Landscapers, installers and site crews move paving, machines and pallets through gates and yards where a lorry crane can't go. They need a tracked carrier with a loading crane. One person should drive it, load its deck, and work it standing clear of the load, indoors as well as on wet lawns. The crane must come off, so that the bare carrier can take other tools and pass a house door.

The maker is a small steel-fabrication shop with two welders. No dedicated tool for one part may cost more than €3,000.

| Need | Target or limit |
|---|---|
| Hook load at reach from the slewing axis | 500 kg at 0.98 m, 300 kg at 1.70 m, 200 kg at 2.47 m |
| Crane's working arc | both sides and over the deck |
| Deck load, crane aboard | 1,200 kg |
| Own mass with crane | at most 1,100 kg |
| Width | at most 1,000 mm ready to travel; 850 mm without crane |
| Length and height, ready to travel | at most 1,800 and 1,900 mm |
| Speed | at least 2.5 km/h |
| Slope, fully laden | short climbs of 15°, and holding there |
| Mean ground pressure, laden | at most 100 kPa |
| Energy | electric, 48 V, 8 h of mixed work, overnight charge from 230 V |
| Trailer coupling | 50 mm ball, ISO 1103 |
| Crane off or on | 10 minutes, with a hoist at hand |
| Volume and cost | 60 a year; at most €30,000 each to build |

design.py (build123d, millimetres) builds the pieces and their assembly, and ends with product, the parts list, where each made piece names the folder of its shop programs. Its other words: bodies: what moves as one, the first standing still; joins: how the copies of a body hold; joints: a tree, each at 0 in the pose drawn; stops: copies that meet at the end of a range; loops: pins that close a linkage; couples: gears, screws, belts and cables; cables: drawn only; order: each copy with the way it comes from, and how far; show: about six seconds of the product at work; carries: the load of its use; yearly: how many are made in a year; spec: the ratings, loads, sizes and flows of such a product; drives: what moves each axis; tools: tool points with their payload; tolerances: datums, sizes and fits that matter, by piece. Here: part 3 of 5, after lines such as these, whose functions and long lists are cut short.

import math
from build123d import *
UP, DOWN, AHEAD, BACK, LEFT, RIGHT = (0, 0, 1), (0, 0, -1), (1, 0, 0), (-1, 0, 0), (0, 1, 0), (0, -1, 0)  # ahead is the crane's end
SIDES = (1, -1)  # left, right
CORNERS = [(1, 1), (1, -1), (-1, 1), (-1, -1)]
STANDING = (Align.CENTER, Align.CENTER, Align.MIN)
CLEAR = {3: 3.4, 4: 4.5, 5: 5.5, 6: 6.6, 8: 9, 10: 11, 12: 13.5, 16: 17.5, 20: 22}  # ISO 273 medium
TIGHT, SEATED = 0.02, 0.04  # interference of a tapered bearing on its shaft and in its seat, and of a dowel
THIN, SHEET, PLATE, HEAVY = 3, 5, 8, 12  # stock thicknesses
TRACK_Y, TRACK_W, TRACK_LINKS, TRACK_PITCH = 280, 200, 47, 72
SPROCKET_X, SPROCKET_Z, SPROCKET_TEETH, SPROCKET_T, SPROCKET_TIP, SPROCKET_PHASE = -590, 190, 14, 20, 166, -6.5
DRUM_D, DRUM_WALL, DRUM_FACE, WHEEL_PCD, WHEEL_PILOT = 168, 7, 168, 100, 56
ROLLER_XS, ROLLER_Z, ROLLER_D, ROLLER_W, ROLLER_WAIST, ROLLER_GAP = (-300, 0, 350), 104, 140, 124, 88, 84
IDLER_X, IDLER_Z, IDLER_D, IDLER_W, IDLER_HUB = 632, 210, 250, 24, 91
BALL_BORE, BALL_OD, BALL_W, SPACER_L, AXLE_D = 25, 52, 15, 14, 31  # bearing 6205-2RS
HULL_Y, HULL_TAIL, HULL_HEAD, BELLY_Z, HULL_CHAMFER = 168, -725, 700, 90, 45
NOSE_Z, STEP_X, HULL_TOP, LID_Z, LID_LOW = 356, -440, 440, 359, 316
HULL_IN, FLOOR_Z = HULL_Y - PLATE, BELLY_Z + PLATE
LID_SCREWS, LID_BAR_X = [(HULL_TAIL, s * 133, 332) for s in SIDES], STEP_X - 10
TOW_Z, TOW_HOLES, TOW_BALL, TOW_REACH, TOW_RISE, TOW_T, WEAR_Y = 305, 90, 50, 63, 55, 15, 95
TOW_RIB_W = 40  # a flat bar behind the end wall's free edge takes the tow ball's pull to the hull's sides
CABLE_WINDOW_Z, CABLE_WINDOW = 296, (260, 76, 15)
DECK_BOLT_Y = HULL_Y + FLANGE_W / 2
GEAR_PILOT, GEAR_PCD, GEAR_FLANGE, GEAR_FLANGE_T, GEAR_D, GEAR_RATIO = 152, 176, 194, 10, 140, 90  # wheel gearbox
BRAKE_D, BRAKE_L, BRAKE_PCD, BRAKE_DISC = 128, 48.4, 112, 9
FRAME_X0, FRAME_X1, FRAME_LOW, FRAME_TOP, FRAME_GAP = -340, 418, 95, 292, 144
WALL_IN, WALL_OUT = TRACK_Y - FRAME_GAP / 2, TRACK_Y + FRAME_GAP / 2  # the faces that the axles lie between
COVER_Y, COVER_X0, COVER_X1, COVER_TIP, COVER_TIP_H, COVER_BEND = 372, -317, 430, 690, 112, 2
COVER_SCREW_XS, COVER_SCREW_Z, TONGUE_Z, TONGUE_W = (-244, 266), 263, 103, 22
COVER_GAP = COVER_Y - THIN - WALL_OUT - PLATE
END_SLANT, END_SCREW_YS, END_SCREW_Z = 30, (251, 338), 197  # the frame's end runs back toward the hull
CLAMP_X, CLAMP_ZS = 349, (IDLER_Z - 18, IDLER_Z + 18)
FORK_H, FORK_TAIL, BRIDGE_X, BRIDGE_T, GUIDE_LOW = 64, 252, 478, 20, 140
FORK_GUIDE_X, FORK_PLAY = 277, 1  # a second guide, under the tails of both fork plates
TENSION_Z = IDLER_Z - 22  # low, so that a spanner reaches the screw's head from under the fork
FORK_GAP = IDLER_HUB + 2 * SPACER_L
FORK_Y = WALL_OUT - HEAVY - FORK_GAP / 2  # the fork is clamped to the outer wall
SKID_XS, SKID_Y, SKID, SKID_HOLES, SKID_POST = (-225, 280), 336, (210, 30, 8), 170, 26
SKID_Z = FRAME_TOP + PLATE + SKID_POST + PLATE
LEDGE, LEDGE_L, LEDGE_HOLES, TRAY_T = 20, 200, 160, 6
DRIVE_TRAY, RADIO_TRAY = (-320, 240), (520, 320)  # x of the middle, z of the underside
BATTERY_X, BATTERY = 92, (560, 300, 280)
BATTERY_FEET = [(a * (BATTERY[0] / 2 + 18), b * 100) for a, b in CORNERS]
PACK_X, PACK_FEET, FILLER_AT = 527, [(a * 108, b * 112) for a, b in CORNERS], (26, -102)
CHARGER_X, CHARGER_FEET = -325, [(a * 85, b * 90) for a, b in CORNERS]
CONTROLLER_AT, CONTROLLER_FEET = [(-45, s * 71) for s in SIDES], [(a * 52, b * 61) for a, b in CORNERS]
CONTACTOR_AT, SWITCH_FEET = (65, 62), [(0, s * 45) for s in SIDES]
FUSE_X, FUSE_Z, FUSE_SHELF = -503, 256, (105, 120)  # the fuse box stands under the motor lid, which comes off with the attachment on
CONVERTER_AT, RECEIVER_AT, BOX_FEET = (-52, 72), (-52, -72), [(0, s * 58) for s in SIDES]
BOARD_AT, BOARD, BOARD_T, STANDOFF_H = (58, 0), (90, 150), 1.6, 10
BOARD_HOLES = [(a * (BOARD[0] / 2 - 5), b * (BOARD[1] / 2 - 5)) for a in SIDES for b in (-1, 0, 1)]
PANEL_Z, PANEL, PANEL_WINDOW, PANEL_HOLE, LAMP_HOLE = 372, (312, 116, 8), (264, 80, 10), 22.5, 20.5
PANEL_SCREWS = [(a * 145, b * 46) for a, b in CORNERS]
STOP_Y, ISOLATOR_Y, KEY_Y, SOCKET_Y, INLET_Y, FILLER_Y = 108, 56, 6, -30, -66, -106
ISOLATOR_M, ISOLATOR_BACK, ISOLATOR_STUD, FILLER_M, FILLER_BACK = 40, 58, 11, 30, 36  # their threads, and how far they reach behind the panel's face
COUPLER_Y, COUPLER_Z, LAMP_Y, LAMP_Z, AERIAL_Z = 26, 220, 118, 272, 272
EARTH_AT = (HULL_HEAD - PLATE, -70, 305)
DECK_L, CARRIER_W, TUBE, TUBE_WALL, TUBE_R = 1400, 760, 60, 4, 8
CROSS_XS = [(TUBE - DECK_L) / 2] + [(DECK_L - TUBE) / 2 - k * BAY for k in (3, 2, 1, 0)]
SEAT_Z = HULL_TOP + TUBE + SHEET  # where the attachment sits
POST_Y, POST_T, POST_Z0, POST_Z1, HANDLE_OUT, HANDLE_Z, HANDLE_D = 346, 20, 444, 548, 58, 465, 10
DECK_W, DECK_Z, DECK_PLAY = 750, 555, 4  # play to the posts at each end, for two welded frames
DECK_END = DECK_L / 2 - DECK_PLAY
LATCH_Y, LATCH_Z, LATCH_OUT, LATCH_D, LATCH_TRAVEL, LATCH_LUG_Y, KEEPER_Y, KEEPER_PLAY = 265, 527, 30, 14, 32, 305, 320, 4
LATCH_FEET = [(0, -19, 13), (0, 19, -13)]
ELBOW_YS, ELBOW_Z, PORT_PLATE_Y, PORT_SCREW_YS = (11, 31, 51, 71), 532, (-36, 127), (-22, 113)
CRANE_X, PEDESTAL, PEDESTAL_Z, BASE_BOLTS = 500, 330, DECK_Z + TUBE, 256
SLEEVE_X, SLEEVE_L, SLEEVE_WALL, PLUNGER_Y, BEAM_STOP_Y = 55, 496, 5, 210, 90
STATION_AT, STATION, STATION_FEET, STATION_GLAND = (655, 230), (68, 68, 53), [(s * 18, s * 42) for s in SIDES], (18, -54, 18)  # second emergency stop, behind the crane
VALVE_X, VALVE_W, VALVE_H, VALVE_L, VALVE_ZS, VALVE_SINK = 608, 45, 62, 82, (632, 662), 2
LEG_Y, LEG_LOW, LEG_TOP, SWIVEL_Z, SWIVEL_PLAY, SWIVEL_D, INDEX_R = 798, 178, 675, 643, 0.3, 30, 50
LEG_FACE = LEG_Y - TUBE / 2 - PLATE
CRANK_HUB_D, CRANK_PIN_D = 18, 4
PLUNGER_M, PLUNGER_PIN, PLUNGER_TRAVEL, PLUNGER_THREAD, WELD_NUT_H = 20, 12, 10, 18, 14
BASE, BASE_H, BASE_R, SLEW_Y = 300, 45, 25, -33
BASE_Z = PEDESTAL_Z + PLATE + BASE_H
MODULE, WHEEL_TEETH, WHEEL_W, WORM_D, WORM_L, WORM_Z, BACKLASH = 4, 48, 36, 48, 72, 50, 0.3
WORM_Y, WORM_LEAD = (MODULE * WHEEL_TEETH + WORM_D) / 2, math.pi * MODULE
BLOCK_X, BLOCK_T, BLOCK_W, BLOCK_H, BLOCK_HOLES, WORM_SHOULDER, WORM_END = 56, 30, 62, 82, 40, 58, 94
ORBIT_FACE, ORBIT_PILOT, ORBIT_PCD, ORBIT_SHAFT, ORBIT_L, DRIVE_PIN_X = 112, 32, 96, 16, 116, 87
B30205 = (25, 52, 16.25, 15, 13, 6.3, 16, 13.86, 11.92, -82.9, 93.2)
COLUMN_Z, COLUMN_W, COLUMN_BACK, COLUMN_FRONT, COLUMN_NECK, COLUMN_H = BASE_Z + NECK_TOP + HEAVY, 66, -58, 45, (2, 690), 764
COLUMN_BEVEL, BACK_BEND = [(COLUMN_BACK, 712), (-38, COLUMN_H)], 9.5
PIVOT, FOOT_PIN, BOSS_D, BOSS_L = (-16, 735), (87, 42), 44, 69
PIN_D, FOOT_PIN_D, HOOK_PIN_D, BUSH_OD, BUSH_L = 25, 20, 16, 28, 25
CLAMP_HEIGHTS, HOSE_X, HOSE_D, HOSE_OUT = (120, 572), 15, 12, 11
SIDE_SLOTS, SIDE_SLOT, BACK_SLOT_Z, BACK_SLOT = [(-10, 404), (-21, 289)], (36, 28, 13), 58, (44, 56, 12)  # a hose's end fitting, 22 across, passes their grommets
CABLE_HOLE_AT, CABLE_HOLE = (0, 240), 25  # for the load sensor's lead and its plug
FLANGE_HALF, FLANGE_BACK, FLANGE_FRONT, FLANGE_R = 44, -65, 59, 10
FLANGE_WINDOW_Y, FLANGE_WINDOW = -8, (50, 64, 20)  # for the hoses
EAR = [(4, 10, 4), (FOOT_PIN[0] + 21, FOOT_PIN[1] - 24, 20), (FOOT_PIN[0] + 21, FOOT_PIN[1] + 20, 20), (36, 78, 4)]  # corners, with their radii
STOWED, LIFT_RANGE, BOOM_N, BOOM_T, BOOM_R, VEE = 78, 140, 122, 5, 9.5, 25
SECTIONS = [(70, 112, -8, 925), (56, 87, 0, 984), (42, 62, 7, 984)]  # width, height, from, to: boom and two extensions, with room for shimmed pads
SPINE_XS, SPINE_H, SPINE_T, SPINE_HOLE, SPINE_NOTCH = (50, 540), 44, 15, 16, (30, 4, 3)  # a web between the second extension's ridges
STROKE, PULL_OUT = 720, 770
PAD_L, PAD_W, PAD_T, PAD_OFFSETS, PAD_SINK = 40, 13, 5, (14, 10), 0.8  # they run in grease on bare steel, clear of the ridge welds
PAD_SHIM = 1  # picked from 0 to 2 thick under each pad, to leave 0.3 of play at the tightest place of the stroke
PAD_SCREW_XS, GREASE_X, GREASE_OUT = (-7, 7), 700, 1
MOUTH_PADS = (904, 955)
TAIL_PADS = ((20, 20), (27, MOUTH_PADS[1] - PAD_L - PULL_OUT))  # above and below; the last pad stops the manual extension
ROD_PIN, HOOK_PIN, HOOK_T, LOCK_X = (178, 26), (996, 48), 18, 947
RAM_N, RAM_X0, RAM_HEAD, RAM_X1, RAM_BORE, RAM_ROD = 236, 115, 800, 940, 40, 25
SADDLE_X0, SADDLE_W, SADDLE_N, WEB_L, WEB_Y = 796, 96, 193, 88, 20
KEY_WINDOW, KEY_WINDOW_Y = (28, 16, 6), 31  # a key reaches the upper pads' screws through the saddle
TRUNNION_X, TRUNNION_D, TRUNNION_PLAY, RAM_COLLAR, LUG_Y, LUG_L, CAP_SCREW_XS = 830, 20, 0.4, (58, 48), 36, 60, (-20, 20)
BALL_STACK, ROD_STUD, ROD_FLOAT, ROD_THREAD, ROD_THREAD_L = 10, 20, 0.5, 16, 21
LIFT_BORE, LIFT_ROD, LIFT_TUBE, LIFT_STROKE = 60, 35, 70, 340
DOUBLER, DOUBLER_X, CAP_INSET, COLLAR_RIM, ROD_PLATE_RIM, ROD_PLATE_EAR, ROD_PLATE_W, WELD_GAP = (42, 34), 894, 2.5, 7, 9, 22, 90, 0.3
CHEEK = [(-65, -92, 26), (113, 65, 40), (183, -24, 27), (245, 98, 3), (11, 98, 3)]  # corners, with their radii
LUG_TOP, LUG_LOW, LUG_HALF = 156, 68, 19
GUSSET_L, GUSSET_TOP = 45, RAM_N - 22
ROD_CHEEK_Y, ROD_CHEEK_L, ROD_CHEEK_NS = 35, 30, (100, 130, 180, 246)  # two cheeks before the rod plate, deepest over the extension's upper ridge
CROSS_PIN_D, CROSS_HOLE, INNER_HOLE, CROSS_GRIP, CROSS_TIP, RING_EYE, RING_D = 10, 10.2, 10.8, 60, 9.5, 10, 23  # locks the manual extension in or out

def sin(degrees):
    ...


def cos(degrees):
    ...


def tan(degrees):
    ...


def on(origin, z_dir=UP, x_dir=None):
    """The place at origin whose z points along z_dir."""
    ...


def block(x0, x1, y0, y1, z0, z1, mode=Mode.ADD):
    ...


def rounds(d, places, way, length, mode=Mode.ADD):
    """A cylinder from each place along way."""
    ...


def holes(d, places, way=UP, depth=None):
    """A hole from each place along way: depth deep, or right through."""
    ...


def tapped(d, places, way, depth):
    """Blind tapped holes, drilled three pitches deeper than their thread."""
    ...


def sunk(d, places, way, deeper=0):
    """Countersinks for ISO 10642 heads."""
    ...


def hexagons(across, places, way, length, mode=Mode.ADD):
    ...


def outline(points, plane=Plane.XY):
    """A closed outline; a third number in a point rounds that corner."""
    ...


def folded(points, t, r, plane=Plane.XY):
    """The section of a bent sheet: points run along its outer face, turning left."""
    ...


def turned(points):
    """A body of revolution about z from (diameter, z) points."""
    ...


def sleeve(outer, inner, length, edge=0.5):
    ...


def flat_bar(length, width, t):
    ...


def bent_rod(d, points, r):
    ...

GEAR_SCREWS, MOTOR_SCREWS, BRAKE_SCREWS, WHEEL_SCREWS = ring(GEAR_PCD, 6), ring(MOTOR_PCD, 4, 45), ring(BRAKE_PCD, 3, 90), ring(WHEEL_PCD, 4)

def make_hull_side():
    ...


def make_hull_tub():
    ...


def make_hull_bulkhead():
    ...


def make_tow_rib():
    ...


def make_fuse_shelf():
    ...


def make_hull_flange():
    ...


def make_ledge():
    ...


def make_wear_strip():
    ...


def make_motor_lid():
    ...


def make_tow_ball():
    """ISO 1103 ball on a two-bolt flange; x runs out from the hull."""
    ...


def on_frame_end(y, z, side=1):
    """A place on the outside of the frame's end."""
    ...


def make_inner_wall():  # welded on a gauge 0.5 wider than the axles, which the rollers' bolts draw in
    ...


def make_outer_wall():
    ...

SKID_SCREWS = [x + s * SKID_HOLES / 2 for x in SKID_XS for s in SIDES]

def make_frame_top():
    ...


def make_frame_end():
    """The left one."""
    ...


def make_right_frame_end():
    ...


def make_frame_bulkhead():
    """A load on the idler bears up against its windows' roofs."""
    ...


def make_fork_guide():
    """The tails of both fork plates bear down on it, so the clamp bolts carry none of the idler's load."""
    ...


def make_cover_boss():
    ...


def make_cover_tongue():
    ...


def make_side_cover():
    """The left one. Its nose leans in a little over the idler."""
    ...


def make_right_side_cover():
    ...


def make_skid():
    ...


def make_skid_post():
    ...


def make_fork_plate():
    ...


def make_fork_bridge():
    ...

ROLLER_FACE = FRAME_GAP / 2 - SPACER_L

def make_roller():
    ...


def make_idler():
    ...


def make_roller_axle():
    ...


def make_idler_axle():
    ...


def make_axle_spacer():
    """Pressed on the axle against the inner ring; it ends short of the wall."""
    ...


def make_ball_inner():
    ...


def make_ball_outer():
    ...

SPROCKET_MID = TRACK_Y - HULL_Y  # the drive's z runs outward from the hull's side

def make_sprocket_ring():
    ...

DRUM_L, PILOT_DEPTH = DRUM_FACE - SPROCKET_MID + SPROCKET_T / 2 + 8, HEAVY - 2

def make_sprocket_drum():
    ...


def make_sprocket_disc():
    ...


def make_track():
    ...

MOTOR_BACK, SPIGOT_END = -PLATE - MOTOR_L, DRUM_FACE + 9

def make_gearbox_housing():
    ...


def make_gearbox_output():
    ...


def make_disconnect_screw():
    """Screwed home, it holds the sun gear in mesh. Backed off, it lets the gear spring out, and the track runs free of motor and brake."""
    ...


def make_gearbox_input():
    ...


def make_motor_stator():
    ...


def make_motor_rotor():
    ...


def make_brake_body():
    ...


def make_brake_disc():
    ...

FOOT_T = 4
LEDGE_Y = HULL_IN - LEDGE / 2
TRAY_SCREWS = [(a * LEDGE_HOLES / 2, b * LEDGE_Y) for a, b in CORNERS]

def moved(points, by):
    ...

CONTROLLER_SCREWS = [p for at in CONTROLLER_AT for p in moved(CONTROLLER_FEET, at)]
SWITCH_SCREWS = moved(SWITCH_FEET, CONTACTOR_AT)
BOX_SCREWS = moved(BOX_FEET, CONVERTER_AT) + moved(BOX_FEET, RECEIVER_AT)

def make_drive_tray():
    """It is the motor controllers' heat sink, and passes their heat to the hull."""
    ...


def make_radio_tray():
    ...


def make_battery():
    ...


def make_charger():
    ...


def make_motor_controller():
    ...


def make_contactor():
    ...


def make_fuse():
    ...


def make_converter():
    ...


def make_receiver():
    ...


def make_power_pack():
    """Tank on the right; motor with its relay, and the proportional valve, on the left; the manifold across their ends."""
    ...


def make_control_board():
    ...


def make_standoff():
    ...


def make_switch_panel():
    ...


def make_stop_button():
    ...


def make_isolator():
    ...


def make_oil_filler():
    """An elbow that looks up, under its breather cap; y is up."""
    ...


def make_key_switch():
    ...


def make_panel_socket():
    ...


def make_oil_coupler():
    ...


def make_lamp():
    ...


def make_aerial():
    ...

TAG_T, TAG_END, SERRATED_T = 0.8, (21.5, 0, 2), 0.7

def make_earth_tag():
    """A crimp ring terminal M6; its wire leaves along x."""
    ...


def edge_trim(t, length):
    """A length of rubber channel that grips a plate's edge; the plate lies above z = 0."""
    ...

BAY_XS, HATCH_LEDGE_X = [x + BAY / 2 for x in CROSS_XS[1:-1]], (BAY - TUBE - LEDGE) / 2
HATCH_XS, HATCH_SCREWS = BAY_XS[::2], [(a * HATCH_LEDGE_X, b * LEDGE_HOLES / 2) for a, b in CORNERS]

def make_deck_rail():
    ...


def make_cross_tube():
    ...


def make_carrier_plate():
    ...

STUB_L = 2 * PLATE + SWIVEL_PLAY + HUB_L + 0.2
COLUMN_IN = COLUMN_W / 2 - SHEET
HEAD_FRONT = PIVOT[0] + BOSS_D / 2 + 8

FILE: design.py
def make_column_flange():
    with BuildPart() as flange:
        with BuildSketch():
            with Locations((0, (FLANGE_BACK + FLANGE_FRONT) / 2)):
                RectangleRounded(2 * FLANGE_HALF, FLANGE_FRONT - FLANGE_BACK, FLANGE_R)
            with Locations((0, FLANGE_WINDOW_Y)):
                RectangleRounded(*FLANGE_WINDOW, mode=Mode.SUBTRACT)
        extrude(amount=-HEAVY)
    return flange.part


def column_cheek():
    with BuildPart() as side:
        head = [(*COLUMN_NECK, 20), (HEAD_FRONT, COLUMN_NECK[1] + 25, 20), (HEAD_FRONT, COLUMN_H, 10), *[(*p, BACK_BEND + SHEET) for p in COLUMN_BEVEL[::-1]]]
        extrude(outline([(COLUMN_BACK, 0), (COLUMN_FRONT, 0), *head], Plane.YZ), SHEET / 2, both=True)
        holes(BOSS_D + 0.4, [(0, *PIVOT)], AHEAD)
    return side.part


def make_column_side():
    with BuildPart() as side:
        add(column_cheek())
        holes(CABLE_HOLE, [(0, *CABLE_HOLE_AT)], AHEAD)
    return side.part


def make_hose_side():
    """The side that the lift cylinder's hoses enter."""
    with BuildPart() as side:
        add(column_cheek())
        with BuildSketch(Plane.YZ):
            with Locations(*SIDE_SLOTS):
                RectangleRounded(*SIDE_SLOT)
        extrude(amount=SHEET, both=True, mode=Mode.SUBTRACT)
    return side.part


def make_column_back():
    with BuildPart() as back:
        extrude(folded([(HEAD_FRONT - 10, COLUMN_H), *COLUMN_BEVEL[::-1], (COLUMN_BACK, 0)], SHEET, BACK_BEND, Plane.YZ), COLUMN_IN, both=True)
        holes(6, [(0, COLUMN_BACK, z) for z in CLAMP_HEIGHTS], LEFT, SHEET)
        with BuildSketch(Plane.XZ.offset(-COLUMN_BACK)):  # the telescope's hoses go in here
            with Locations((0, BACK_SLOT_Z)):
                RectangleRounded(*BACK_SLOT)
        extrude(amount=-SHEET, mode=Mode.SUBTRACT)
    return back.part


FRONT_WAY, FRONT_L = Vector(0, COLUMN_NECK[0] - COLUMN_FRONT, COLUMN_NECK[1]).normalized(), COLUMN_NECK[1] - 6


def make_column_front():
    return flat_bar(2 * COLUMN_IN, FRONT_L, SHEET)


def make_column_ear():
    with BuildPart() as ear:
        extrude(outline(EAR, Plane.YZ), PLATE / 2, both=True)
        holes(FOOT_PIN_D, [(0, *FOOT_PIN)], AHEAD)
    return ear.part


def make_pivot_boss():  # bored H7, for wrapped bushes to ISO 3547
    return sleeve(BOSS_D, BUSH_OD, BOSS_L)


def make_bush():  # as it is sold: the boss closes it to its nominal sizes
    return sleeve(BUSH_OD + SEATED, PIN_D + SEATED, BUSH_L, 0.3)


def make_hose_clamp():
    """z runs out from the column's back."""
    with BuildPart() as clamp:
        block(-26, 26, -15, 15, 0, 2 * HOSE_OUT)
        fillet(clamp.edges().filter_by(Axis.Y).group_by(Axis.Z)[-1], 3)
        for s in SIDES:
            block(-28, 28, s * 7 - 1.5, s * 7 + 1.5, 2 * HOSE_OUT - 2, 2 * HOSE_OUT, Mode.SUBTRACT)
        holes(HOSE_D + 0.4, [(s * HOSE_X, 0, HOSE_OUT) for s in SIDES], LEFT)
        holes(CLEAR[6], [(0, 0)])
        holes(11, [(0, 0, 2 * HOSE_OUT)], DOWN, 7)
    return clamp.part


# Pins: diameter, grip, hexagon, head, thread, length of the threaded end
RELIEF_W, RELIEF_DEPTH, PIN_FLOAT, PIN_STOP = 3, 2.4, 0.5, (PLATE, 20, PLATE)
CHEEKS_W, PIN_WASHER = SECTIONS[0][0] + 2 * PLATE, (35, PIN_D + 0.2, 2)
BOOM_PIN = (PIN_D, CHEEKS_W + PIN_WASHER[2], 30, 8, 20, 20)
CYLINDER_PIN = (FOOT_PIN_D, COLUMN_W + 2 * PLATE, 24, 7, 16, 17)
LOAD_PIN = (HOOK_PIN_D, HOOK_T + 2 + 2 * PLATE, 22, 6, 12, 19)


def pin_profile(d, grip, across, head, thread, end):
    """From the tip to the head. The nut tightens on the shoulder, so it doesn't draw the cheeks onto what turns between them."""
    shoulder = -grip - PIN_FLOAT
    return [(thread - 2.4, shoulder - end), (thread, shoulder - end + 1.2), (thread, shoulder), (d - 1.5, shoulder), (d - 0.04, shoulder + 0.7), (d - 0.04, 0)]


def pin(size):
    with BuildPart() as part:
        profile = pin_profile(*size)
        turned([(0, profile[0][1]), *profile, (0, 0)])
        d, grip, across, head, thread, end = size
        with Locations((0, 0, -grip - PIN_FLOAT - RELIEF_W)):
            add(sleeve(d, thread - RELIEF_DEPTH, RELIEF_W, 0), mode=Mode.SUBTRACT)
        with BuildSketch():
            RegularPolygon(across / 2, 6, major_radius=False)
        extrude(amount=head)
    return part.part


def make_boom_pin():
    return pin(BOOM_PIN)


def make_foot_pin():
    return pin(CYLINDER_PIN)


def make_hook_pin():
    return pin(LOAD_PIN)


def make_pin_stop():  # welded beside a pin's nut, it keeps nut and pin from turning
    return flat_bar(*PIN_STOP)


# ================================================================ Boom; x runs along it from the pivot, z away from the column
def hexagon_points(width, height, grow=0):
    """A section's corners (y, z), anticlockwise from the lower ridge."""
    w, h = width / 2 + grow, height / 2 + grow / cos(VEE)
    return [(0, BOOM_N - h), (w, BOOM_N - h + w * tan(VEE)), (w, BOOM_N + h - w * tan(VEE)), (0, BOOM_N + h), (-w, BOOM_N + h - w * tan(VEE)),
            (-w, BOOM_N - h + w * tan(VEE))]


def hexagon_section(k, grow, x):
    """Its ridges are welds, its other corners bends."""
    return outline([(y, z, (BOOM_R + BOOM_T if y else 2 * BOOM_T) + grow) for y, z in hexagon_points(*SECTIONS[k][:2], grow)], Plane.YZ.offset(x))


def on_vee(k, x, offset, side, upper, lift=0):
    """A place on a sloping outer face of section k, offset from its ridge: z points out of the face."""
    s = 1 if upper else -1
    out = Vector(0, side * sin(VEE), s * cos(VEE))
    return Location(Plane(Vector(x, side * offset * cos(VEE), BOOM_N + s * (SECTIONS[k][1] / 2 - offset * sin(VEE))) + out * lift, AHEAD, out))


VEES = [(side, upper) for upper in (True, False) for side in SIDES]
VEE_GAP = (SECTIONS[0][1] - SECTIONS[1][1]) / 2 * cos(VEE) - BOOM_T
RIDGE_ROOT = BOOM_T * sin(VEE) + 0.01  # two halves' inner edges meet, which leaves a groove for the weld


def mouth_seat(k, side, upper):
    return on_vee(k + 1, MOUTH_PADS[k], PAD_OFFSETS[k], side, upper, VEE_GAP + BOOM_T)


def tail_seat(k, side, upper):
    return on_vee(k + 1, TAIL_PADS[k][not upper], PAD_OFFSETS[k], side, upper)

def grease_seat(side, upper):
    """In line with the first extension's pads."""
    return on_vee(1, GREASE_X, PAD_OFFSETS[0], side, upper, VEE_GAP + BOOM_T)


def boom_half(k):
    """Two such folded halves are welded along their ridges over a mandrel; the welds are dressed flush and the section is straightened to 0.5 a metre."""
    width, height, x0, x1 = SECTIONS[k]
    low, a, b, high = hexagon_points(width, height)[:4]
    drop = RIDGE_ROOT * tan(VEE)
    with BuildPart() as half:
        extrude(folded([(RIDGE_ROOT, low[1] + drop), a, b, (RIDGE_ROOT, high[1] - drop)], BOOM_T, BOOM_R, Plane.YZ.offset(x0)), x1 - x0, dir=AHEAD)
        for upper in (True, False):
            seats = {6: [grease_seat(1, upper)] if k == 0 else [],
                     CLEAR[5]: [mouth_seat(k, 1, upper) * Pos(x, 0) for x in PAD_SCREW_XS if k < 2],
                     4: [on_vee(k, middle + x, PAD_OFFSETS[k - 1], 1, upper) for middle in set(TAIL_PADS[k - 1]) for x in PAD_SCREW_XS if k > 0]}
            for d, places in seats.items():
                if places:
                    with Locations(*places):
                        Hole(d / 2, BOOM_T + 1)
        if k == 1:
            holes(CROSS_HOLE, [(LOCK_X, 0, BOOM_N)], LEFT)
        if k == 2:
            holes(INNER_HOLE, [(x, 0, BOOM_N) for x in (LOCK_X, LOCK_X - PULL_OUT)], LEFT)
    return half.part


def make_boom_half():
    return boom_half(0)


def make_first_half():
    return boom_half(1)


def make_second_half():
    return boom_half(2)


def make_spine():
    """It lets the extension, drawn right out, bear all that the load limiter passes, and props its ridges over the pads."""
    length, depth, r = SPINE_NOTCH
    with BuildPart() as spine:
        with BuildSketch(Plane.XZ):
            with Locations((SPINE_XS[0], BOOM_N)):
                Rectangle(SPINE_XS[1] - SPINE_XS[0], SPINE_H, align=(Align.MIN, Align.CENTER))
            with Locations(*[(TAIL_PADS[1][1], BOOM_N + s * SPINE_H / 2) for s in SIDES]):  # room for the pads' screws
                RectangleRounded(length, 2 * depth, r, mode=Mode.SUBTRACT)
        extrude(amount=SPINE_T / 2, both=True)
        holes(SPINE_HOLE, [(LOCK_X - PULL_OUT, 0, BOOM_N)], LEFT)
    return spine.part


def make_boom_cap():
    with BuildPart() as cap:
        extrude(hexagon_section(0, -CAP_INSET, 0), HEAVY, dir=BACK)
    return cap.part


def tail_plate(k):
    """It closes an extension's tail, and keeps the walls in shape under the pads."""
    with BuildPart() as plate:
        extrude(hexagon_section(k, -CAP_INSET, 0), SHEET, dir=BACK)
    return plate.part


def make_first_tail():
    return tail_plate(1)


def make_second_tail():
    return tail_plate(2)


def make_boom_cheek():
    with BuildPart() as cheek:
        extrude(outline(CHEEK, Plane.XZ), PLATE / 2, both=True)
        holes(PIN_D, [(0, 0, 0), (ROD_PIN[0], 0, ROD_PIN[1])], LEFT)
    return cheek.part


def make_boom_collar():
    with BuildPart() as collar:
        extrude(hexagon_section(0, COLLAR_RIM, 0), PLATE, dir=BACK)
        extrude(hexagon_section(0, WELD_GAP, 0), PLATE, dir=BACK, mode=Mode.SUBTRACT)
    return collar.part


def make_doubler():
    return flat_bar(*DOUBLER, THIN)


def make_lock_doubler():
    with BuildPart() as doubler:
        add(make_doubler())
        holes(CROSS_HOLE, [(0, 0)])
    return doubler.part


WEB_LOW = BOOM_N + SECTIONS[0][1] / 2 - WEB_Y * tan(VEE)
LUG_N = RAM_N + (TRUNNION_D + TRUNNION_PLAY) / 2  # the top of the trunnions' lugs


def make_saddle_web():
    return flat_bar(WEB_L, SADDLE_N - WEB_LOW, SHEET)


def make_saddle():
    with BuildPart() as saddle:
        with BuildSketch():
            with Locations((SADDLE_X0, 0)):
                Rectangle(RAM_X1 - SADDLE_X0, SADDLE_W, align=(Align.MIN, Align.CENTER))
            with Locations(*[(MOUTH_PADS[0], s * KEY_WINDOW_Y) for s in SIDES]):
                RectangleRounded(*KEY_WINDOW, mode=Mode.SUBTRACT)
        extrude(amount=HEAVY)
    return saddle.part


def trunnion_lug_blank():
    """The cylinder drops into its slot; z = 0 is its top."""
    slot = TRUNNION_D + TRUNNION_PLAY
    with BuildPart() as lug:
        with BuildSketch(Plane.XZ):
            Rectangle(LUG_L, LUG_N - SADDLE_N - HEAVY, align=(Align.CENTER, Align.MAX))
            SlotCenterToCenter(slot, slot, rotation=90, mode=Mode.SUBTRACT)
        extrude(amount=HEAVY / 2, both=True)
    return lug.part


def make_trunnion_lug():
    with BuildPart() as lug:
        add(trunnion_lug_blank())
        tapped(6, [(x, 0) for x in CAP_SCREW_XS], DOWN, 14)
    return lug.part


def make_trunnion_cap():
    with BuildPart() as cap:
        add(flat_bar(LUG_L, HEAVY, PLATE))
        holes(CLEAR[6], [(x, 0) for x in CAP_SCREW_XS])
    return cap.part


def make_rod_plate():
    """It rings the first extension's mouth and takes the telescope's rod."""
    half, ridge = ROD_PLATE_W / 2, hexagon_points(*SECTIONS[1][:2], ROD_PLATE_RIM)[0]
    low, top = ridge[1] + half * tan(VEE), RAM_N + ROD_PLATE_EAR
    with BuildPart() as plate:
        extrude(outline([(*p, 18) for p in ((-half, low), ridge, (half, low), (half, top), (-half, top))], Plane.YZ), HEAVY, dir=BACK)
        extrude(hexagon_section(1, WELD_GAP, 0), HEAVY, dir=BACK, mode=Mode.SUBTRACT)
        holes(CLEAR[ROD_STUD], [(0, 0, RAM_N)], AHEAD)
    return plate.part


def make_rod_gusset():  # backs the rod plate against the telescope's push and pull
    ridge = BOOM_N + SECTIONS[1][1] / 2 - RIDGE_ROOT * tan(VEE)
    with BuildPart() as gusset:
        extrude(outline([(0, ridge), (0, GUSSET_TOP), (-4, GUSSET_TOP), (-GUSSET_L, ridge + 4), (-GUSSET_L, ridge)], Plane.XZ), PLATE / 2, both=True)
    return gusset.part


def make_rod_cheek():
    """It carries the telescope's push down to the extension's side wall. It is welded along its outer side, which leaves the head plate its seat."""
    low, deep_from, deep_to, high = ROD_CHEEK_NS
    with BuildPart() as cheek:
        extrude(outline([(0, low), (HEAVY, low, 6), (ROD_CHEEK_L, deep_from, 12), (ROD_CHEEK_L, deep_to, 12), (HEAVY, high, 6), (0, high)], Plane.XZ), PLATE / 2, both=True)
    return cheek.part


def make_head_plate():
    with BuildPart() as plate:
        extrude(hexagon_section(1, 0, 0), PLATE, dir=AHEAD)
    return plate.part


def make_hook_lug():
    face, (x, z) = SECTIONS[2][3] + PLATE, HOOK_PIN
    with BuildPart() as lug:
        eye = [(x - LUG_HALF, LUG_LOW - 6, 3), (x - LUG_HALF, z - 18, 17), (x + LUG_HALF, z - 18, 17)]
        extrude(outline([(face, LUG_TOP), (face, LUG_LOW, 3), *eye, (x + LUG_HALF, LUG_TOP - 16, 10), (face + 6, LUG_TOP)], Plane.XZ), PLATE / 2, both=True)
        holes(HOOK_PIN_D, [(x, 0, z)], LEFT)
    return lug.part


def make_lock_pin():  # the sprung ball behind its tip, which keeps it in, is drawn pressed flush
    tip = -CROSS_GRIP - CROSS_TIP
    with BuildPart() as pin:
        turned([(0, tip), (CROSS_PIN_D - 3, tip), (CROSS_PIN_D, tip + 1.5), (CROSS_PIN_D, 0), (14, 0), (14, 3), (0, 3)])
        block(-4, 4, -2.5, 2.5, 3, RING_EYE + 3)
        holes(3.1, [(0, 0, RING_EYE)], LEFT)
        with Locations((0, CROSS_PIN_D / 2 - 1.95, -CROSS_GRIP - 2)):
            Sphere(2)
    return pin.part


def make_lock_ring():
    with BuildPart() as pull:
        Torus(RING_D / 2, 1)
    return pull.part


HOOK_DROP = 62  # from the pin to the middle of the bowl


def make_hook():
    with BuildPart() as hook:
        with BuildSketch(Plane.YZ):
            with Locations((0, -2)):
                Circle(20)
            add(outline([(-11, -14), (-27, 18 - HOOK_DROP), (-8, 14 - HOOK_DROP), (9, -16)]))
            with Locations((0, -HOOK_DROP - 2)):
                Circle(33)
            with Locations((2, -HOOK_DROP)):
                Circle(15, mode=Mode.SUBTRACT)
            add(outline([(2, -HOOK_DROP), (14, -HOOK_DROP - 6), (42, 22 - HOOK_DROP), (14, 44 - HOOK_DROP), (-6, 12 - HOOK_DROP)]), mode=Mode.SUBTRACT)
        extrude(amount=HOOK_T / 2, both=True)
        extrude(outline([(6, -16), (26, 8 - HOOK_DROP), (28.5, 9 - HOOK_DROP), (9, -15)], Plane.YZ), 5, both=True)  # safety latch
        holes(HOOK_PIN_D + 4.1, [(0, 0, -2)], AHEAD)  # the eye hangs loose on its pin
    return hook.part


def pad(t, hole):
    with BuildPart() as part:
        Box(PAD_L, PAD_W, t, align=STANDING)
        holes(hole, [(x, 0) for x in PAD_SCREW_XS])
    return part.part


def make_mouth_pad():
    return pad(PAD_T, 5)


def make_tail_pad():
    with BuildPart() as part:
        add(pad(PAD_T, CLEAR[4]))
        sunk(4, [(x, 0, PAD_T) for x in PAD_SCREW_XS], DOWN, PAD_SINK)
    return part.part


def make_pad_shim():
    return pad(PAD_SHIM, CLEAR[5])


PISTON_L, RAM_PIPE_N, RAM_PORT_XS = 30, RAM_N + 40, (232, 190)
ROD_SHOULDER, ROD_STEP = SECTIONS[1][3] - HEAVY - BALL_STACK, SECTIONS[1][3] + BALL_STACK + ROD_FLOAT  # the nut tightens on the step


def make_telescope_barrel():
    with BuildPart() as barrel:
        rounds(RAM_BORE + 10, [(RAM_X0, 0, RAM_N)], AHEAD, RAM_X1 - RAM_X0)
        rounds(RAM_COLLAR[0], [(RAM_HEAD, 0, RAM_N)], AHEAD, RAM_COLLAR[1])
        rounds(56, [(RAM_HEAD, 0, RAM_N)], AHEAD, RAM_X1 - RAM_HEAD)
        rounds(TRUNNION_D, [(TRUNNION_X, -LUG_Y - HEAVY / 2, RAM_N)], LEFT, 2 * LUG_Y + HEAVY)
        holes(RAM_BORE, [(RAM_X0 + 12, 0, RAM_N)], AHEAD, STROKE + PISTON_L)
        holes(RAM_ROD + 0.1, [(RAM_X1, 0, RAM_N)], BACK, 100)
    return barrel.part


def make_telescope_rod():
    with BuildPart() as rod:
        rounds(RAM_BORE - 0.1, [(RAM_X0 + 12, 0, RAM_N)], AHEAD, PISTON_L)
        for d, end in ((RAM_ROD, ROD_SHOULDER), (ROD_STUD, ROD_STEP), (ROD_THREAD, ROD_STEP + ROD_THREAD_L)):
            rounds(d, [(RAM_X0 + 20, 0, RAM_N)], AHEAD, end - RAM_X0 - 20)
    return rod.part


def make_ball_seat():  # DIN 6319 D
    with BuildPart() as seat:
        turned([(23.2, 0), (36, 0), (36, 6.2), (31, 6.2), (23.2, 3.95)])
    return seat.part


def make_ball_washer():  # DIN 6319 C, as it lies in its seat
    with BuildPart() as washer:
        add(sleeve(36, 21, BALL_STACK, 0))
        with Locations((0, 0, 28.45)):
            Sphere(27, mode=Mode.INTERSECT)
    return washer.part


def make_telescope_valve():
    """The holding valve with its pipes to both ends of the barrel."""
    with BuildPart() as valve:
        block(169, 254, -14, 14, RAM_N + 26, RAM_N + 54)
        rounds(10, [(127, 0, RAM_PIPE_N)], AHEAD, 771)
        for x in (140, 155, 254, 868):
            hexagons(19, [(x, 0, RAM_PIPE_N)], AHEAD, 13)
        for x, r in ((127, 25), (898, 28)):
            rounds(18, [(x, 0, RAM_N + r - 3)], UP, 53 - r)
            holes(2 * r, [(x - 12, 0, RAM_N)], AHEAD, 24)
        hexagons(19, [(x, -14, RAM_PIPE_N) for x in RAM_PORT_XS], RIGHT, 16)
    return valve.part


# ================================================================ Lift cylinder; z runs from its foot pin to its rod pin, x along the pins
PIVOT_AT = Vector(CRANE_X, SLEW_Y + PIVOT[0], COLUMN_Z + PIVOT[1])
FOOT_PIN_AT = Vector(CRANE_X, SLEW_Y + FOOT_PIN[0], COLUMN_Z + FOOT_PIN[1])
BOOM_WAY, BOOM_UP = Vector(0, cos(STOWED), -sin(STOWED)), Vector(0, sin(STOWED), cos(STOWED))
ROD_PIN_AT = PIVOT_AT + BOOM_WAY * ROD_PIN[0] + BOOM_UP * ROD_PIN[1]
HOOK_AT = PIVOT_AT + BOOM_WAY * HOOK_PIN[0] + BOOM_UP * HOOK_PIN[1]
LIFT_WAY, LIFT_SHUT = (ROD_PIN_AT - FOOT_PIN_AT).normalized(), (ROD_PIN_AT - FOOT_PIN_AT).length
# The piston bottoms with the boom folded, before the barrel meets the column: the cylinder is ordered to its shut length +1/0
LIFT_BASE, LIFT_PISTON, LIFT_PORTS = 50, 40, [(-50, -44, 274), (-50, -76, 158)]
SENSOR_AT, SENSOR_THREAD, SENSOR_L = (50, 0, 72), 12, 84  # a port M14x1.5 straight into the piston's side


def make_lift_barrel():
    end = LIFT_SHUT - 42
    with BuildPart() as barrel:
        rounds(38, [(-COLUMN_W / 2 + 0.5, 0, 0)], AHEAD, COLUMN_W - 1)
        turned([(0, 10), (40, 10), (LIFT_TUBE - 8, 30), (LIFT_TUBE, 34), (LIFT_TUBE, end - 2), (LIFT_TUBE - 4, end), (0, end)])
        block(LIFT_BORE / 2, SENSOR_AT[0] + 12, -12, 12, LIFT_BASE, SENSOR_AT[2])
        holes(14, [SENSOR_AT], DOWN, SENSOR_THREAD + 3)
        holes(LIFT_BORE, [(0, 0, LIFT_BASE)], UP, LIFT_STROKE + LIFT_PISTON)
        holes(LIFT_ROD + 0.1, [(0, 0, end)], DOWN, 70)
        holes(FOOT_PIN_D + 0.04, [(0, 0, 0)], AHEAD)
    return barrel.part


def make_load_sensor():  # with its lead's M12 plug
    with BuildPart() as sensor:
        turned([(0, -SENSOR_THREAD), (14, -SENSOR_THREAD), (14, 0), (21, 0), (21, 48), (15, 50), (15, SENSOR_L - 10), (9, SENSOR_L), (0, SENSOR_L)])
        hexagons(22, [(0, 0, 0)], UP, 10)
    return sensor.part


def make_lift_rod():
    with BuildPart() as rod:
        rounds(LIFT_BORE - 0.1, [(0, 0, LIFT_BASE)], UP, LIFT_PISTON)
        rounds(LIFT_ROD, [(0, 0, LIFT_BASE + 10)], UP, LIFT_SHUT - LIFT_BASE - 20)
        rounds(44, [(-BOSS_L / 2, 0, LIFT_SHUT)], AHEAD, BOSS_L)
        holes(PIN_D + 0.04, [(0, 0, LIFT_SHUT)], AHEAD)
    return rod.part


def make_lift_valve():
    """The counterbalance valve with its pipes, on the barrel's side. The screw under its cartridge lets a load down without power."""
    with BuildPart() as valve:
        block(-62, -36, -58, -20, 88, 170)
        add(bent_rod(10, [(-50, -30, 165), (-50, -30, 185), (-50, 4, 204), (-50, 4, 246), (-48, -16, 290), (-48, -16, 366), (-46, 2, 392), (-46, 2, 432)], 12))
        add(bent_rod(10, [(-46, -24, 140), (-46, 12, 140), (-46, 12, 36)], 12))
        rounds(18, [(-LIFT_TUBE / 2 + 3, 0, z) for z in (60, 428)], BACK, 24)
        holes(LIFT_TUBE, [(0, 0)])
        hexagons(19, [(-46, 2, 398), (-50, 4, 206), (-46, 12, 34), (-46, 12, 112), (-49, -36, 56)], UP, 20)
        rounds(14, [(-49, -36, 70)], UP, 20)
        rounds(8, [(-49, -36, 46)], UP, 12)
        hexagons(10, [(-49, -36, 42)], UP, 6)
        rounds(13, [(-50, -44, 168)], UP, 80)
        hexagons(19, [(-50, -44, 212)], UP, 16)
        rounds(19, [(-50, -44, 244)], UP, 30)
        rounds(14, [(-50, -56, 104)], RIGHT, 24)
        hexagons(19, [(-50, -76, 96)], UP, 28)
        rounds(19, [(-50, -76, 124)], UP, 34)
    return valve.part


# ================================================================ Standard parts
M16_WASHER = (30, 17, 3)  # ISO 7089


def screw(kind, d, length):
    """ISO 4762 cap, ISO 4017 hexagon, ISO 7380 button and ISO 10642 countersunk screws."""
    key = {3: 2.5, 4: 3, 5: 4, 6: 5, 8: 6, 10: 8, 12: 10, 16: 14}[d]
    with BuildPart() as part:
        turned([(0, -length), (d - 1.2, -length), (d, 0.6 - length), (d, 0), (0, 0)])
        if kind == "ISO4762":
            head = {3: 5.5, 4: 7, 5: 8.5, 6: 10, 8: 13, 10: 16, 12: 18}[d]
            turned([(0, 0), (head, 0), (head, 0.9 * d), (0.9 * head, d), (0, d)])
            hexagons(key, [(0, 0, d)], DOWN, 0.55 * d, Mode.SUBTRACT)
        elif kind == "ISO4017":
            add(hexagon_head(d, {8: 5.3, 10: 6.4, 12: 7.5, 16: 10}[d]))
        elif kind == "ISO7380":
            turned([(0, 0), (1.75 * d, 0), (1.75 * d, 0.12 * d), (1.4 * d, 0.38 * d), (0.75 * d, 0.55 * d), (0, 0.55 * d)])
            hexagons(key - 1, [(0, 0, 0.55 * d)], DOWN, 0.35 * d, Mode.SUBTRACT)
        else:
            turned([(0, 0), (2.24 * d, 0), (d, -0.62 * d), (0, -0.62 * d)])
            hexagons(key - 1, [(0, 0, 0)], DOWN, 0.4 * d, Mode.SUBTRACT)
    return part.part


def hexagon_head(d, height, across=None):
    across = across or {8: 13, 10: 16, 12: 18, 16: 24, 20: 30}[d]
    with BuildPart() as head:
        hexagons(across, [(0, 0, 0)], UP, height)
        revolve(outline([(0, 0), (across, 0), (across, height - across / 4), (across / 2 - 0.2, height), (0, height)], Plane.XZ), Axis.Z, mode=Mode.INTERSECT)
    return head.part


def nut(d, height, across=None):
    with BuildPart() as part:
        add(hexagon_head(d, height, across))
        holes(d, [(0, 0)])
    return part.part


def lock_nut(d, thread, height):
    with BuildPart() as part:
        add(nut(d, thread))
        turned([(d, thread), (1.4 * d, thread), (1.2 * d, height), (d, height)])
    return part.part


def dowel(d, length):
    with BuildPart() as part:
        Cylinder(d / 2, length, align=STANDING)
        chamfer(part.edges().filter_by(GeomType.CIRCLE), d / 10)
    return part.part


def make_grease_nipple():
    with BuildPart() as nipple:
        turned([(0, -5.5), (6, -5.5), (6, 0), (5, 0), (5, 6), (6.5, 7.5), (6.5, 8.5), (3, 10.5), (0, 10.5)])
        hexagons(7, [(0, 0, 0)], UP, 3)
    return nipple.part


def make_spring_pin():
    return sleeve(CRANK_PIN_D, 2.4, CRANK_HUB_D, 0.2)


# ================================================================ Places; left comes before right
def outward(s):
    return (0, s, 0)


def at_each(shape, places):
    return [place * shape for place in places]


def within(frames, *places):
    return [frame * place for frame in frames for place in places]


HERE, TURNED = Location(), Rot(0, 0, 180)
DRIVES = [on((SPROCKET_X, s * HULL_Y, SPROCKET_Z), outward(s), (-s, 0, 0)) for s in SIDES]
ROLLERS = [on((x, s * TRACK_Y, ROLLER_Z), outward(s)) for s in SIDES for x in ROLLER_XS]
IDLERS = [on((IDLER_X, s * FORK_Y, IDLER_Z), outward(s)) for s in SIDES]
BALLS = within(ROLLERS, Pos(0, 0, ROLLER_FACE - BALL_W), Pos(0, 0, -ROLLER_FACE)) + within(IDLERS, Pos(0, 0, IDLER_HUB / 2 - BALL_W), Pos(0, 0, -IDLER_HUB / 2))
SPACERS = [wheel * on((0, 0, s * face), (0, 0, s)) for wheels, face in ((ROLLERS, ROLLER_FACE), (IDLERS, IDLER_HUB / 2)) for wheel in wheels for s in SIDES]
TRAYS = [Pos(x, 0, z) for x, z in (DRIVE_TRAY, RADIO_TRAY)]
ON_DRIVE_TRAY, ON_RADIO_TRAY = (place * Pos(0, 0, TRAY_T) for place in TRAYS)
ON_SHELF, ON_DECK = Pos(FUSE_X, 0, FUSE_Z), Pos(*STATION_AT, DECK_Z)
ON_PANEL = on((HULL_HEAD + THIN, 0, PANEL_Z), AHEAD)
EARTH = on(EARTH_AT, BACK, UP)
HATCHES = [Pos(x, 0, SEAT_Z) for x in HATCH_XS]
POSTS = [on((a * DECK_L / 2, b * POST_Y, 0), UP, (a, 0, 0)) for a, b in CORNERS]
LATCHES = [on((a * DECK_END, b * LATCH_Y, LATCH_Z), (0, 0, a * b), (a, 0, 0)) for a, b in CORNERS]
VALVE_BRACKET_Y = -(SLEEVE_L - PLATE) / 2
VALVES = [Pos(VALVE_X, VALVE_BRACKET_Y + s * (PLATE + VALVE_W) / 2, z) for s, z in zip((-1, 1), VALVE_ZS)]
RIGGERS = [on((CRANE_X + s * SLEEVE_X, 0, 0), UP, (s, 0, 0)) for s in SIDES]
LEGS = within(RIGGERS, Pos(0, LEG_Y, 0))
STUB_END, LOCK_NUT_H, PLUNGER_SET = LEG_FACE + PLATE - STUB_L, 10, 1
SLEWING = Pos(CRANE_X, SLEW_Y, BASE_Z)
WORM_BEARINGS = [SLEWING * on((s * (WORM_SHOULDER + B30205[2]), WORM_Y, WORM_Z), (-s, 0, 0)) for s in SIDES]
ORBIT = SLEWING * on((ORBIT_FACE, WORM_Y, WORM_Z), AHEAD, UP)
COLUMN = Pos(CRANE_X, SLEW_Y, COLUMN_Z)
HOSE_CLAMPS = [COLUMN * on((0, COLUMN_BACK, z), RIGHT) for z in CLAMP_HEIGHTS]
BOOM = on(PIVOT_AT, BOOM_UP, BOOM_WAY)
HALVES = [BOOM, BOOM * Pos(0, 0, 2 * BOOM_N) * Rot(180, 0, 0)]
BOOM_PINS = [(0, 0), ROD_PIN]
BOOM_HEADS, BOOM_NUTS = ([BOOM * on((x, s * CHEEKS_W / 2, z), outward(s)) for x, z in BOOM_PINS] for s in SIDES)
FOOT_NUT, HOOK_NUT = COLUMN * on((CYLINDER_PIN[1] / 2, *FOOT_PIN), AHEAD, RIGHT), BOOM * on((HOOK_PIN[0], -LOAD_PIN[1] / 2 - PIN_FLOAT, HOOK_PIN[1]), RIGHT)
PIN_STOPS = [place * Pos((size[2] + PIN_STOP[0] + PIN_FLOAT) / 2, 0) for place, size in zip(BOOM_NUTS + [FOOT_NUT], (BOOM_PIN, BOOM_PIN, CYLINDER_PIN))]
TRUNNIONS = [BOOM * Pos(TRUNNION_X, s * LUG_Y, LUG_N) for s in SIDES]
BALL_JOINTS = [BOOM * on((SECTIONS[1][3] - HEAVY / 2 + s * HEAVY / 2, 0, RAM_N), (s, 0, 0)) for s in (-1, 1)]  # behind the rod plate, and before it
ROD_END = BOOM * on((ROD_STEP, 0, RAM_N), AHEAD)
MOUTHS = [BOOM * mouth_seat(k, *vee) for k in (0, 1) for vee in VEES]
TAILS = [BOOM * tail_seat(k, *vee) for k in (0, 1) for vee in VEES]
GREASE_SEATS = [BOOM * grease_seat(*vee) for vee in VEES]
END_SCREWS = [on_frame_end(y, END_SCREW_Z, s) for s in SIDES for y in END_SCREW_YS]
LIFT = on(FOOT_PIN_AT, LIFT_WAY)
LOCK_NUTS = within(RIGGERS, on((INDEX_R, LEG_FACE + PLATE, SWIVEL_Z), LEFT))
WELD_NUTS = within(RIGGERS, Pos(0, PLUNGER_Y, PEDESTAL_Z))
CROSS_PIN = BOOM * on((LOCK_X, -SECTIONS[1][0] / 2, BOOM_N), RIGHT)
PLUNGERS = within(WELD_NUTS, Pos(0, 0, WELD_NUT_H)) + within(LOCK_NUTS, Pos(0, 0, LOCK_NUT_H + PLUNGER_SET))


def spots(points, z, way=UP):
    return [on((x, y, z), way) for x, y in points]


if __name__ == "__main__":
    assembly = Compound(children=[
        make_hull_tub(),  # Hull tub-1
        *at_each(make_hull_side(), [Pos(0, s * (HULL_Y - PLATE / 2), 0) for s in SIDES]),  # Hull side
        Pos(STEP_X, 0, 0) * make_hull_bulkhead(),  # Hull bulkhead-1
        on((HULL_TAIL + PLATE + TOW_RIB_W / 2, 0, NOSE_Z - PLATE), UP, LEFT) * make_tow_rib(),  # Tow rib-1
        Pos(0, 0, FUSE_Z) * make_fuse_shelf(),  # Fuse shelf-1
        *at_each(make_hull_flange(), [Pos(0, s * DECK_BOLT_Y, HULL_TOP) for s in SIDES]),  # Hull flange
        *at_each(make_ledge(), within(TRAYS, *[Pos(0, s * LEDGE_Y, 0) for s in SIDES]) + [on((LID_BAR_X, 0, LID_Z), UP, LEFT)] + within(HATCHES, *[on((s * HATCH_LEDGE_X, 0, -SHEET), UP, LEFT) for s in SIDES])),  # Ledge
        on((STEP_X + PLATE / 2, 0, CABLE_WINDOW_Z + CABLE_WINDOW[1] / 2)) * edge_trim(PLATE, CABLE_WINDOW[0] - 2 * CABLE_WINDOW[2]),  # Cable trim-1
        *at_each(make_wear_strip(), [on((HULL_TAIL + HULL_CHAMFER / 2, s * WEAR_Y, BELLY_Z + HULL_CHAMFER / 2), (-1, 0, -1), (1, 0, -1)) for s in SIDES]),  # Wear strip
        *at_each(make_inner_wall(), [Pos(0, s * (WALL_IN - HEAVY / 2), 0) for s in SIDES]),  # Inner wall
        *at_each(make_outer_wall(), [Pos(0, s * (WALL_OUT + PLATE / 2), 0) for s in SIDES]),  # Outer wall
        *at_each(make_frame_top(), [on((0, 0, FRAME_TOP + PLATE / 2), (0, 0, s)) for s in SIDES]),  # Frame top
        make_frame_end(),  # Frame end-1
        make_right_frame_end(),  # Right frame end-1
        *at_each(make_frame_bulkhead(), [on((FRAME_X1 + HEAVY / 2, 0, 0), UP, (s, 0, 0)) for s in SIDES]),  # Frame bulkhead
        *at_each(make_fork_guide(), [on((FORK_GUIDE_X, 0, 0), UP, (s, 0, 0)) for s in SIDES]),  # Fork guide
        *at_each(make_cover_boss(), [on((x, s * (WALL_OUT + PLATE), COVER_SCREW_Z), outward(s)) for s in SIDES for x in COVER_SCREW_XS]),  # Cover boss
        *at_each(make_cover_tongue(), [Pos(x, s * (COVER_Y - (COVER_GAP + THIN) / 2), TONGUE_Z) for s in SIDES for x in COVER_SCREW_XS]),  # Cover tongue
        make_side_cover(),  # Side cover-1
        make_right_side_cover(),  # Right side cover-1
        *at_each(screw("ISO7380", 8, 20), [on((x, s * COVER_Y, COVER_SCREW_Z), outward(s)) for s in SIDES for x in COVER_SCREW_XS]),  # Cover screw
        *at_each(screw("ISO7380", 8, 12), END_SCREWS + [on((x - THIN, y, z), BACK) for x, y, z in LID_SCREWS]),  # End screw
        *at_each(make_skid_post(), [Pos(x, s * SKID_Y, FRAME_TOP + PLATE) for s in SIDES for x in SKID_SCREWS]),  # Skid post
        *at_each(make_skid(), [Pos(x, s * SKID_Y, SKID_Z) for s in SIDES for x in SKID_XS]),  # Skid
        *at_each(screw("ISO10642", 8, 45), [Pos(x, s * SKID_Y, SKID_Z) for s in SIDES for x in SKID_SCREWS]),  # Skid screw
        make_motor_lid(),  # Motor lid-1
        *at_each(screw("ISO7380", 6, 16), spots([(LID_BAR_X, s * LEDGE_HOLES / 2) for s in SIDES], LID_Z + THIN)),  # Lid screw
        on((HULL_TAIL, 0, TOW_Z), UP, BACK) * make_tow_ball(),  # Tow ball-1
        *at_each(screw("ISO4017", 16, 40), [on((HULL_TAIL - TOW_T, s * TOW_HOLES / 2, TOW_Z), BACK) for s in SIDES]),  # Tow bolt
        *at_each(nut(16, 14.8), [on((HULL_TAIL + PLATE, s * TOW_HOLES / 2, TOW_Z), AHEAD) for s in SIDES]),  # Tow nut

        *at_each(make_roller(), ROLLERS),  # Roller
        *at_each(make_roller_axle(), ROLLERS),  # Roller axle
        *at_each(screw("ISO4017", 12, 170), within(ROLLERS, Pos(0, 0, FRAME_GAP / 2 + PLATE))),  # Roller bolt
        *at_each(make_idler(), IDLERS),  # Idler
        *at_each(make_idler_axle(), IDLERS),  # Idler axle
        *at_each(screw("ISO4017", 12, 160), within(IDLERS, Pos(0, 0, FORK_GAP / 2 + HEAVY))),  # Idler bolt
        *at_each(lock_nut(12, 10.8, 14.4), within(IDLERS, on((0, 0, -FORK_GAP / 2 - HEAVY), DOWN))),  # Idler nut
        *at_each(make_ball_inner(), BALLS),  # Inner ring
        *at_each(make_ball_outer(), BALLS),  # Outer ring
        *at_each(make_axle_spacer(), SPACERS),  # Axle spacer
        *at_each(make_fork_plate(), [Pos(IDLER_X, s * (FORK_Y + a * (FORK_GAP + HEAVY) / 2), IDLER_Z) for s, a in CORNERS]),  # Fork plate
        *at_each(make_fork_bridge(), [on((BRIDGE_X, s * FORK_Y, IDLER_Z), AHEAD) for s in SIDES]),  # Fork bridge
        *at_each(sleeve(20, 10.5, 2, 0), [on((CLAMP_X, s * (WALL_OUT + PLATE), z), outward(s)) for s in SIDES for z in CLAMP_ZS]),  # Fork washer
        *at_each(screw("ISO4017", 10, 20), [on((CLAMP_X, s * (WALL_OUT + PLATE + 2), z), outward(s)) for s in SIDES for z in CLAMP_ZS]),  # Fork bolt
        *at_each(screw("ISO4017", 16, 60), [on((BRIDGE_X - 10, s * FORK_Y, TENSION_Z), AHEAD) for s in SIDES]),  # Tension screw
        *at_each(nut(16, 8), [on((FRAME_X1 + HEAVY, s * FORK_Y, TENSION_Z), AHEAD) for s in SIDES]),  # Tension nut
        *at_each(make_track(), [Pos(0, s * TRACK_Y, 0) for s in SIDES]),  # Track

        *at_each(make_gearbox_housing(), DRIVES),  # Gearbox housing
        *at_each(make_gearbox_output(), DRIVES),  # Gearbox output
        *at_each(make_gearbox_input(), DRIVES),  # Gearbox input

        *at_each(make_disconnect_screw(), DRIVES),  # Disconnect screw
        *at_each(screw("ISO4762", 8, 20), within(DRIVES, *spots(GEAR_SCREWS, GEAR_FLANGE_T))),  # Gearbox screw
        *at_each(make_motor_stator(), DRIVES),  # Motor stator
        *at_each(make_motor_rotor(), DRIVES),  # Motor rotor
        *at_each(screw("ISO4762", 6, 20), within(DRIVES, *spots(MOTOR_SCREWS, -2 * PLATE, DOWN))),  # Motor screw
        *at_each(make_brake_body(), within(DRIVES, Pos(0, 0, MOTOR_BACK))),  # Brake body
        *at_each(make_brake_disc(), within(DRIVES, Pos(0, 0, MOTOR_BACK))),  # Brake disc
        *at_each(screw("ISO4762", 6, 60), within(DRIVES, *spots(BRAKE_SCREWS, MOTOR_BACK - BRAKE_L, DOWN))),  # Brake screw
        *at_each(make_sprocket_ring(), [drive * Pos(0, 0, SPROCKET_MID) * Rot(0, 0, -s * SPROCKET_PHASE) for drive, s in zip(DRIVES, SIDES)]),  # Sprocket ring
        *at_each(make_sprocket_drum(), within(DRIVES, Pos(0, 0, DRUM_FACE - DRUM_L))),  # Sprocket drum
        *at_each(make_sprocket_disc(), within(DRIVES, Pos(0, 0, DRUM_FACE))),  # Sprocket disc
        *at_each(screw("ISO4017", 12, 30), within(DRIVES, *spots(WHEEL_SCREWS, DRUM_FACE + HEAVY))),  # Wheel bolt

        Pos(BATTERY_X, 0, FLOOR_Z) * make_battery(),  # Battery-1
        Pos(PACK_X, 0, FLOOR_Z) * make_power_pack(),  # Power pack-1
        *at_each(screw("ISO4762", 8, 12), spots(moved(BATTERY_FEET, (BATTERY_X, 0)) + moved(PACK_FEET, (PACK_X, 0)), FLOOR_Z + FOOT_T)),  # Floor screw
        Pos(CHARGER_X, 0, FLOOR_Z) * make_charger(),  # Charger-1
        *at_each(screw("ISO4762", 6, 12), spots(moved(CHARGER_FEET, (CHARGER_X, 0)), FLOOR_Z + FOOT_T)),  # Charger screw
        TRAYS[0] * make_drive_tray(),  # Drive tray-1
        TRAYS[1] * make_radio_tray(),  # Radio tray-1
        *at_each(screw("ISO4762", 6, 20), within(TRAYS, *spots(TRAY_SCREWS, TRAY_T))),  # Tray screw
        *at_each(make_motor_controller(), within([ON_DRIVE_TRAY], *spots(CONTROLLER_AT, 0))),  # Motor controller
        ON_DRIVE_TRAY * Pos(CONTACTOR_AT) * make_contactor(),  # Contactor-1
        ON_SHELF * make_fuse(),  # Main fuse-1
        ON_RADIO_TRAY * Pos(CONVERTER_AT) * make_converter(),  # Converter-1
        ON_RADIO_TRAY * Pos(RECEIVER_AT) * make_receiver(),  # Radio receiver-1
        *at_each(screw("ISO4762", 5, 10), within([ON_DRIVE_TRAY], *spots(CONTROLLER_SCREWS + SWITCH_SCREWS, FOOT_T)) + within([ON_SHELF], *spots(SWITCH_FEET, FOOT_T)) + within([ON_RADIO_TRAY], *spots(BOX_SCREWS, FOOT_T)) + within([ON_DECK], *spots(STATION_FEET, FOOT_T))),  # Unit screw
        *at_each(make_standoff(), within([ON_RADIO_TRAY * Pos(BOARD_AT)], *spots(BOARD_HOLES, 0))),  # Standoff
        ON_RADIO_TRAY * Pos(*BOARD_AT, STANDOFF_H) * make_control_board(),  # Control board-1
        *at_each(screw("ISO4762", 3, 6), within([ON_RADIO_TRAY * Pos(BOARD_AT)], *spots(BOARD_HOLES, STANDOFF_H + BOARD_T))),  # Board screw
        ON_PANEL * Pos(0, 0, -THIN) * make_switch_panel(),  # Switch panel-1
        *at_each(screw("ISO7380", 6, 10), within([ON_PANEL], *spots(PANEL_SCREWS, 0)) + [on((-DECK_END - THIN, y, LATCH_Z), BACK) for y in PORT_SCREW_YS] + within(LATCHES, *[on((THIN, y, z), AHEAD) for x, y, z in LATCH_FEET])),  # Panel screw
        ON_PANEL * Pos(STOP_Y, 0) * make_stop_button(),  # Stop button-1
        ON_PANEL * Pos(ISOLATOR_Y, 0) * make_isolator(),  # Isolator-1
        ON_PANEL * on((ISOLATOR_Y, 0, -THIN), DOWN) * nut(ISOLATOR_M, 4, 46),  # Isolator nut-1
        ON_PANEL * Pos(FILLER_Y, 0) * make_oil_filler(),  # Oil filler-1
        ON_PANEL * on((FILLER_Y, 0, -THIN), DOWN) * nut(FILLER_M, 4, 36),  # Filler nut-1
        ON_PANEL * Pos(KEY_Y, 0) * make_key_switch(),  # Key switch-1
        ON_PANEL * Pos(INLET_Y, 0) * make_panel_socket(),  # Charging inlet-1
        ON_PANEL * Pos(SOCKET_Y, 0) * make_panel_socket(),  # Tool socket-1
        *at_each(make_oil_coupler(), [on((HULL_HEAD, s * COUPLER_Y, COUPLER_Z), AHEAD) for s in SIDES]),  # Oil coupler
        *at_each(nut(22, 3, 27), [ON_PANEL * on((y, 0, -THIN), DOWN) for y in (STOP_Y, KEY_Y, INLET_Y, SOCKET_Y)] + [on((HULL_HEAD - PLATE, s * COUPLER_Y, COUPLER_Z), BACK) for s in SIDES]),  # Panel nut
        *at_each(make_lamp(), [on((HULL_HEAD, s * LAMP_Y, LAMP_Z), AHEAD) for s in SIDES]),  # Lamp
        on((HULL_HEAD, 0, AERIAL_Z), AHEAD) * make_aerial(),  # Aerial-1
        *at_each(nut(20, 3, 24), [on((HULL_HEAD - PLATE, y, z), BACK) for y, z in ((LAMP_Y, LAMP_Z), (-LAMP_Y, LAMP_Z), (0, AERIAL_Z))]),  # Lamp nut
        EARTH * sleeve(11, 6.4, SERRATED_T, 0),  # Earth washer-1
        EARTH * Pos(0, 0, SERRATED_T) * make_earth_tag(),  # Earth tag-1
        EARTH * Pos(0, 0, SERRATED_T + TAG_T) * screw("ISO4762", 6, 8),  # Earth screw-1

        *at_each(make_deck_rail(), [Pos(0, s * (CARRIER_W - TUBE) / 2, HULL_TOP + TUBE / 2) for s in SIDES]),  # Deck rail
        *at_each(make_cross_tube(), [Pos(x, 0, HULL_TOP + TUBE / 2) for x in CROSS_XS]),  # Cross tube
        Pos(0, 0, HULL_TOP + TUBE) * make_carrier_plate(),  # Carrier plate-1
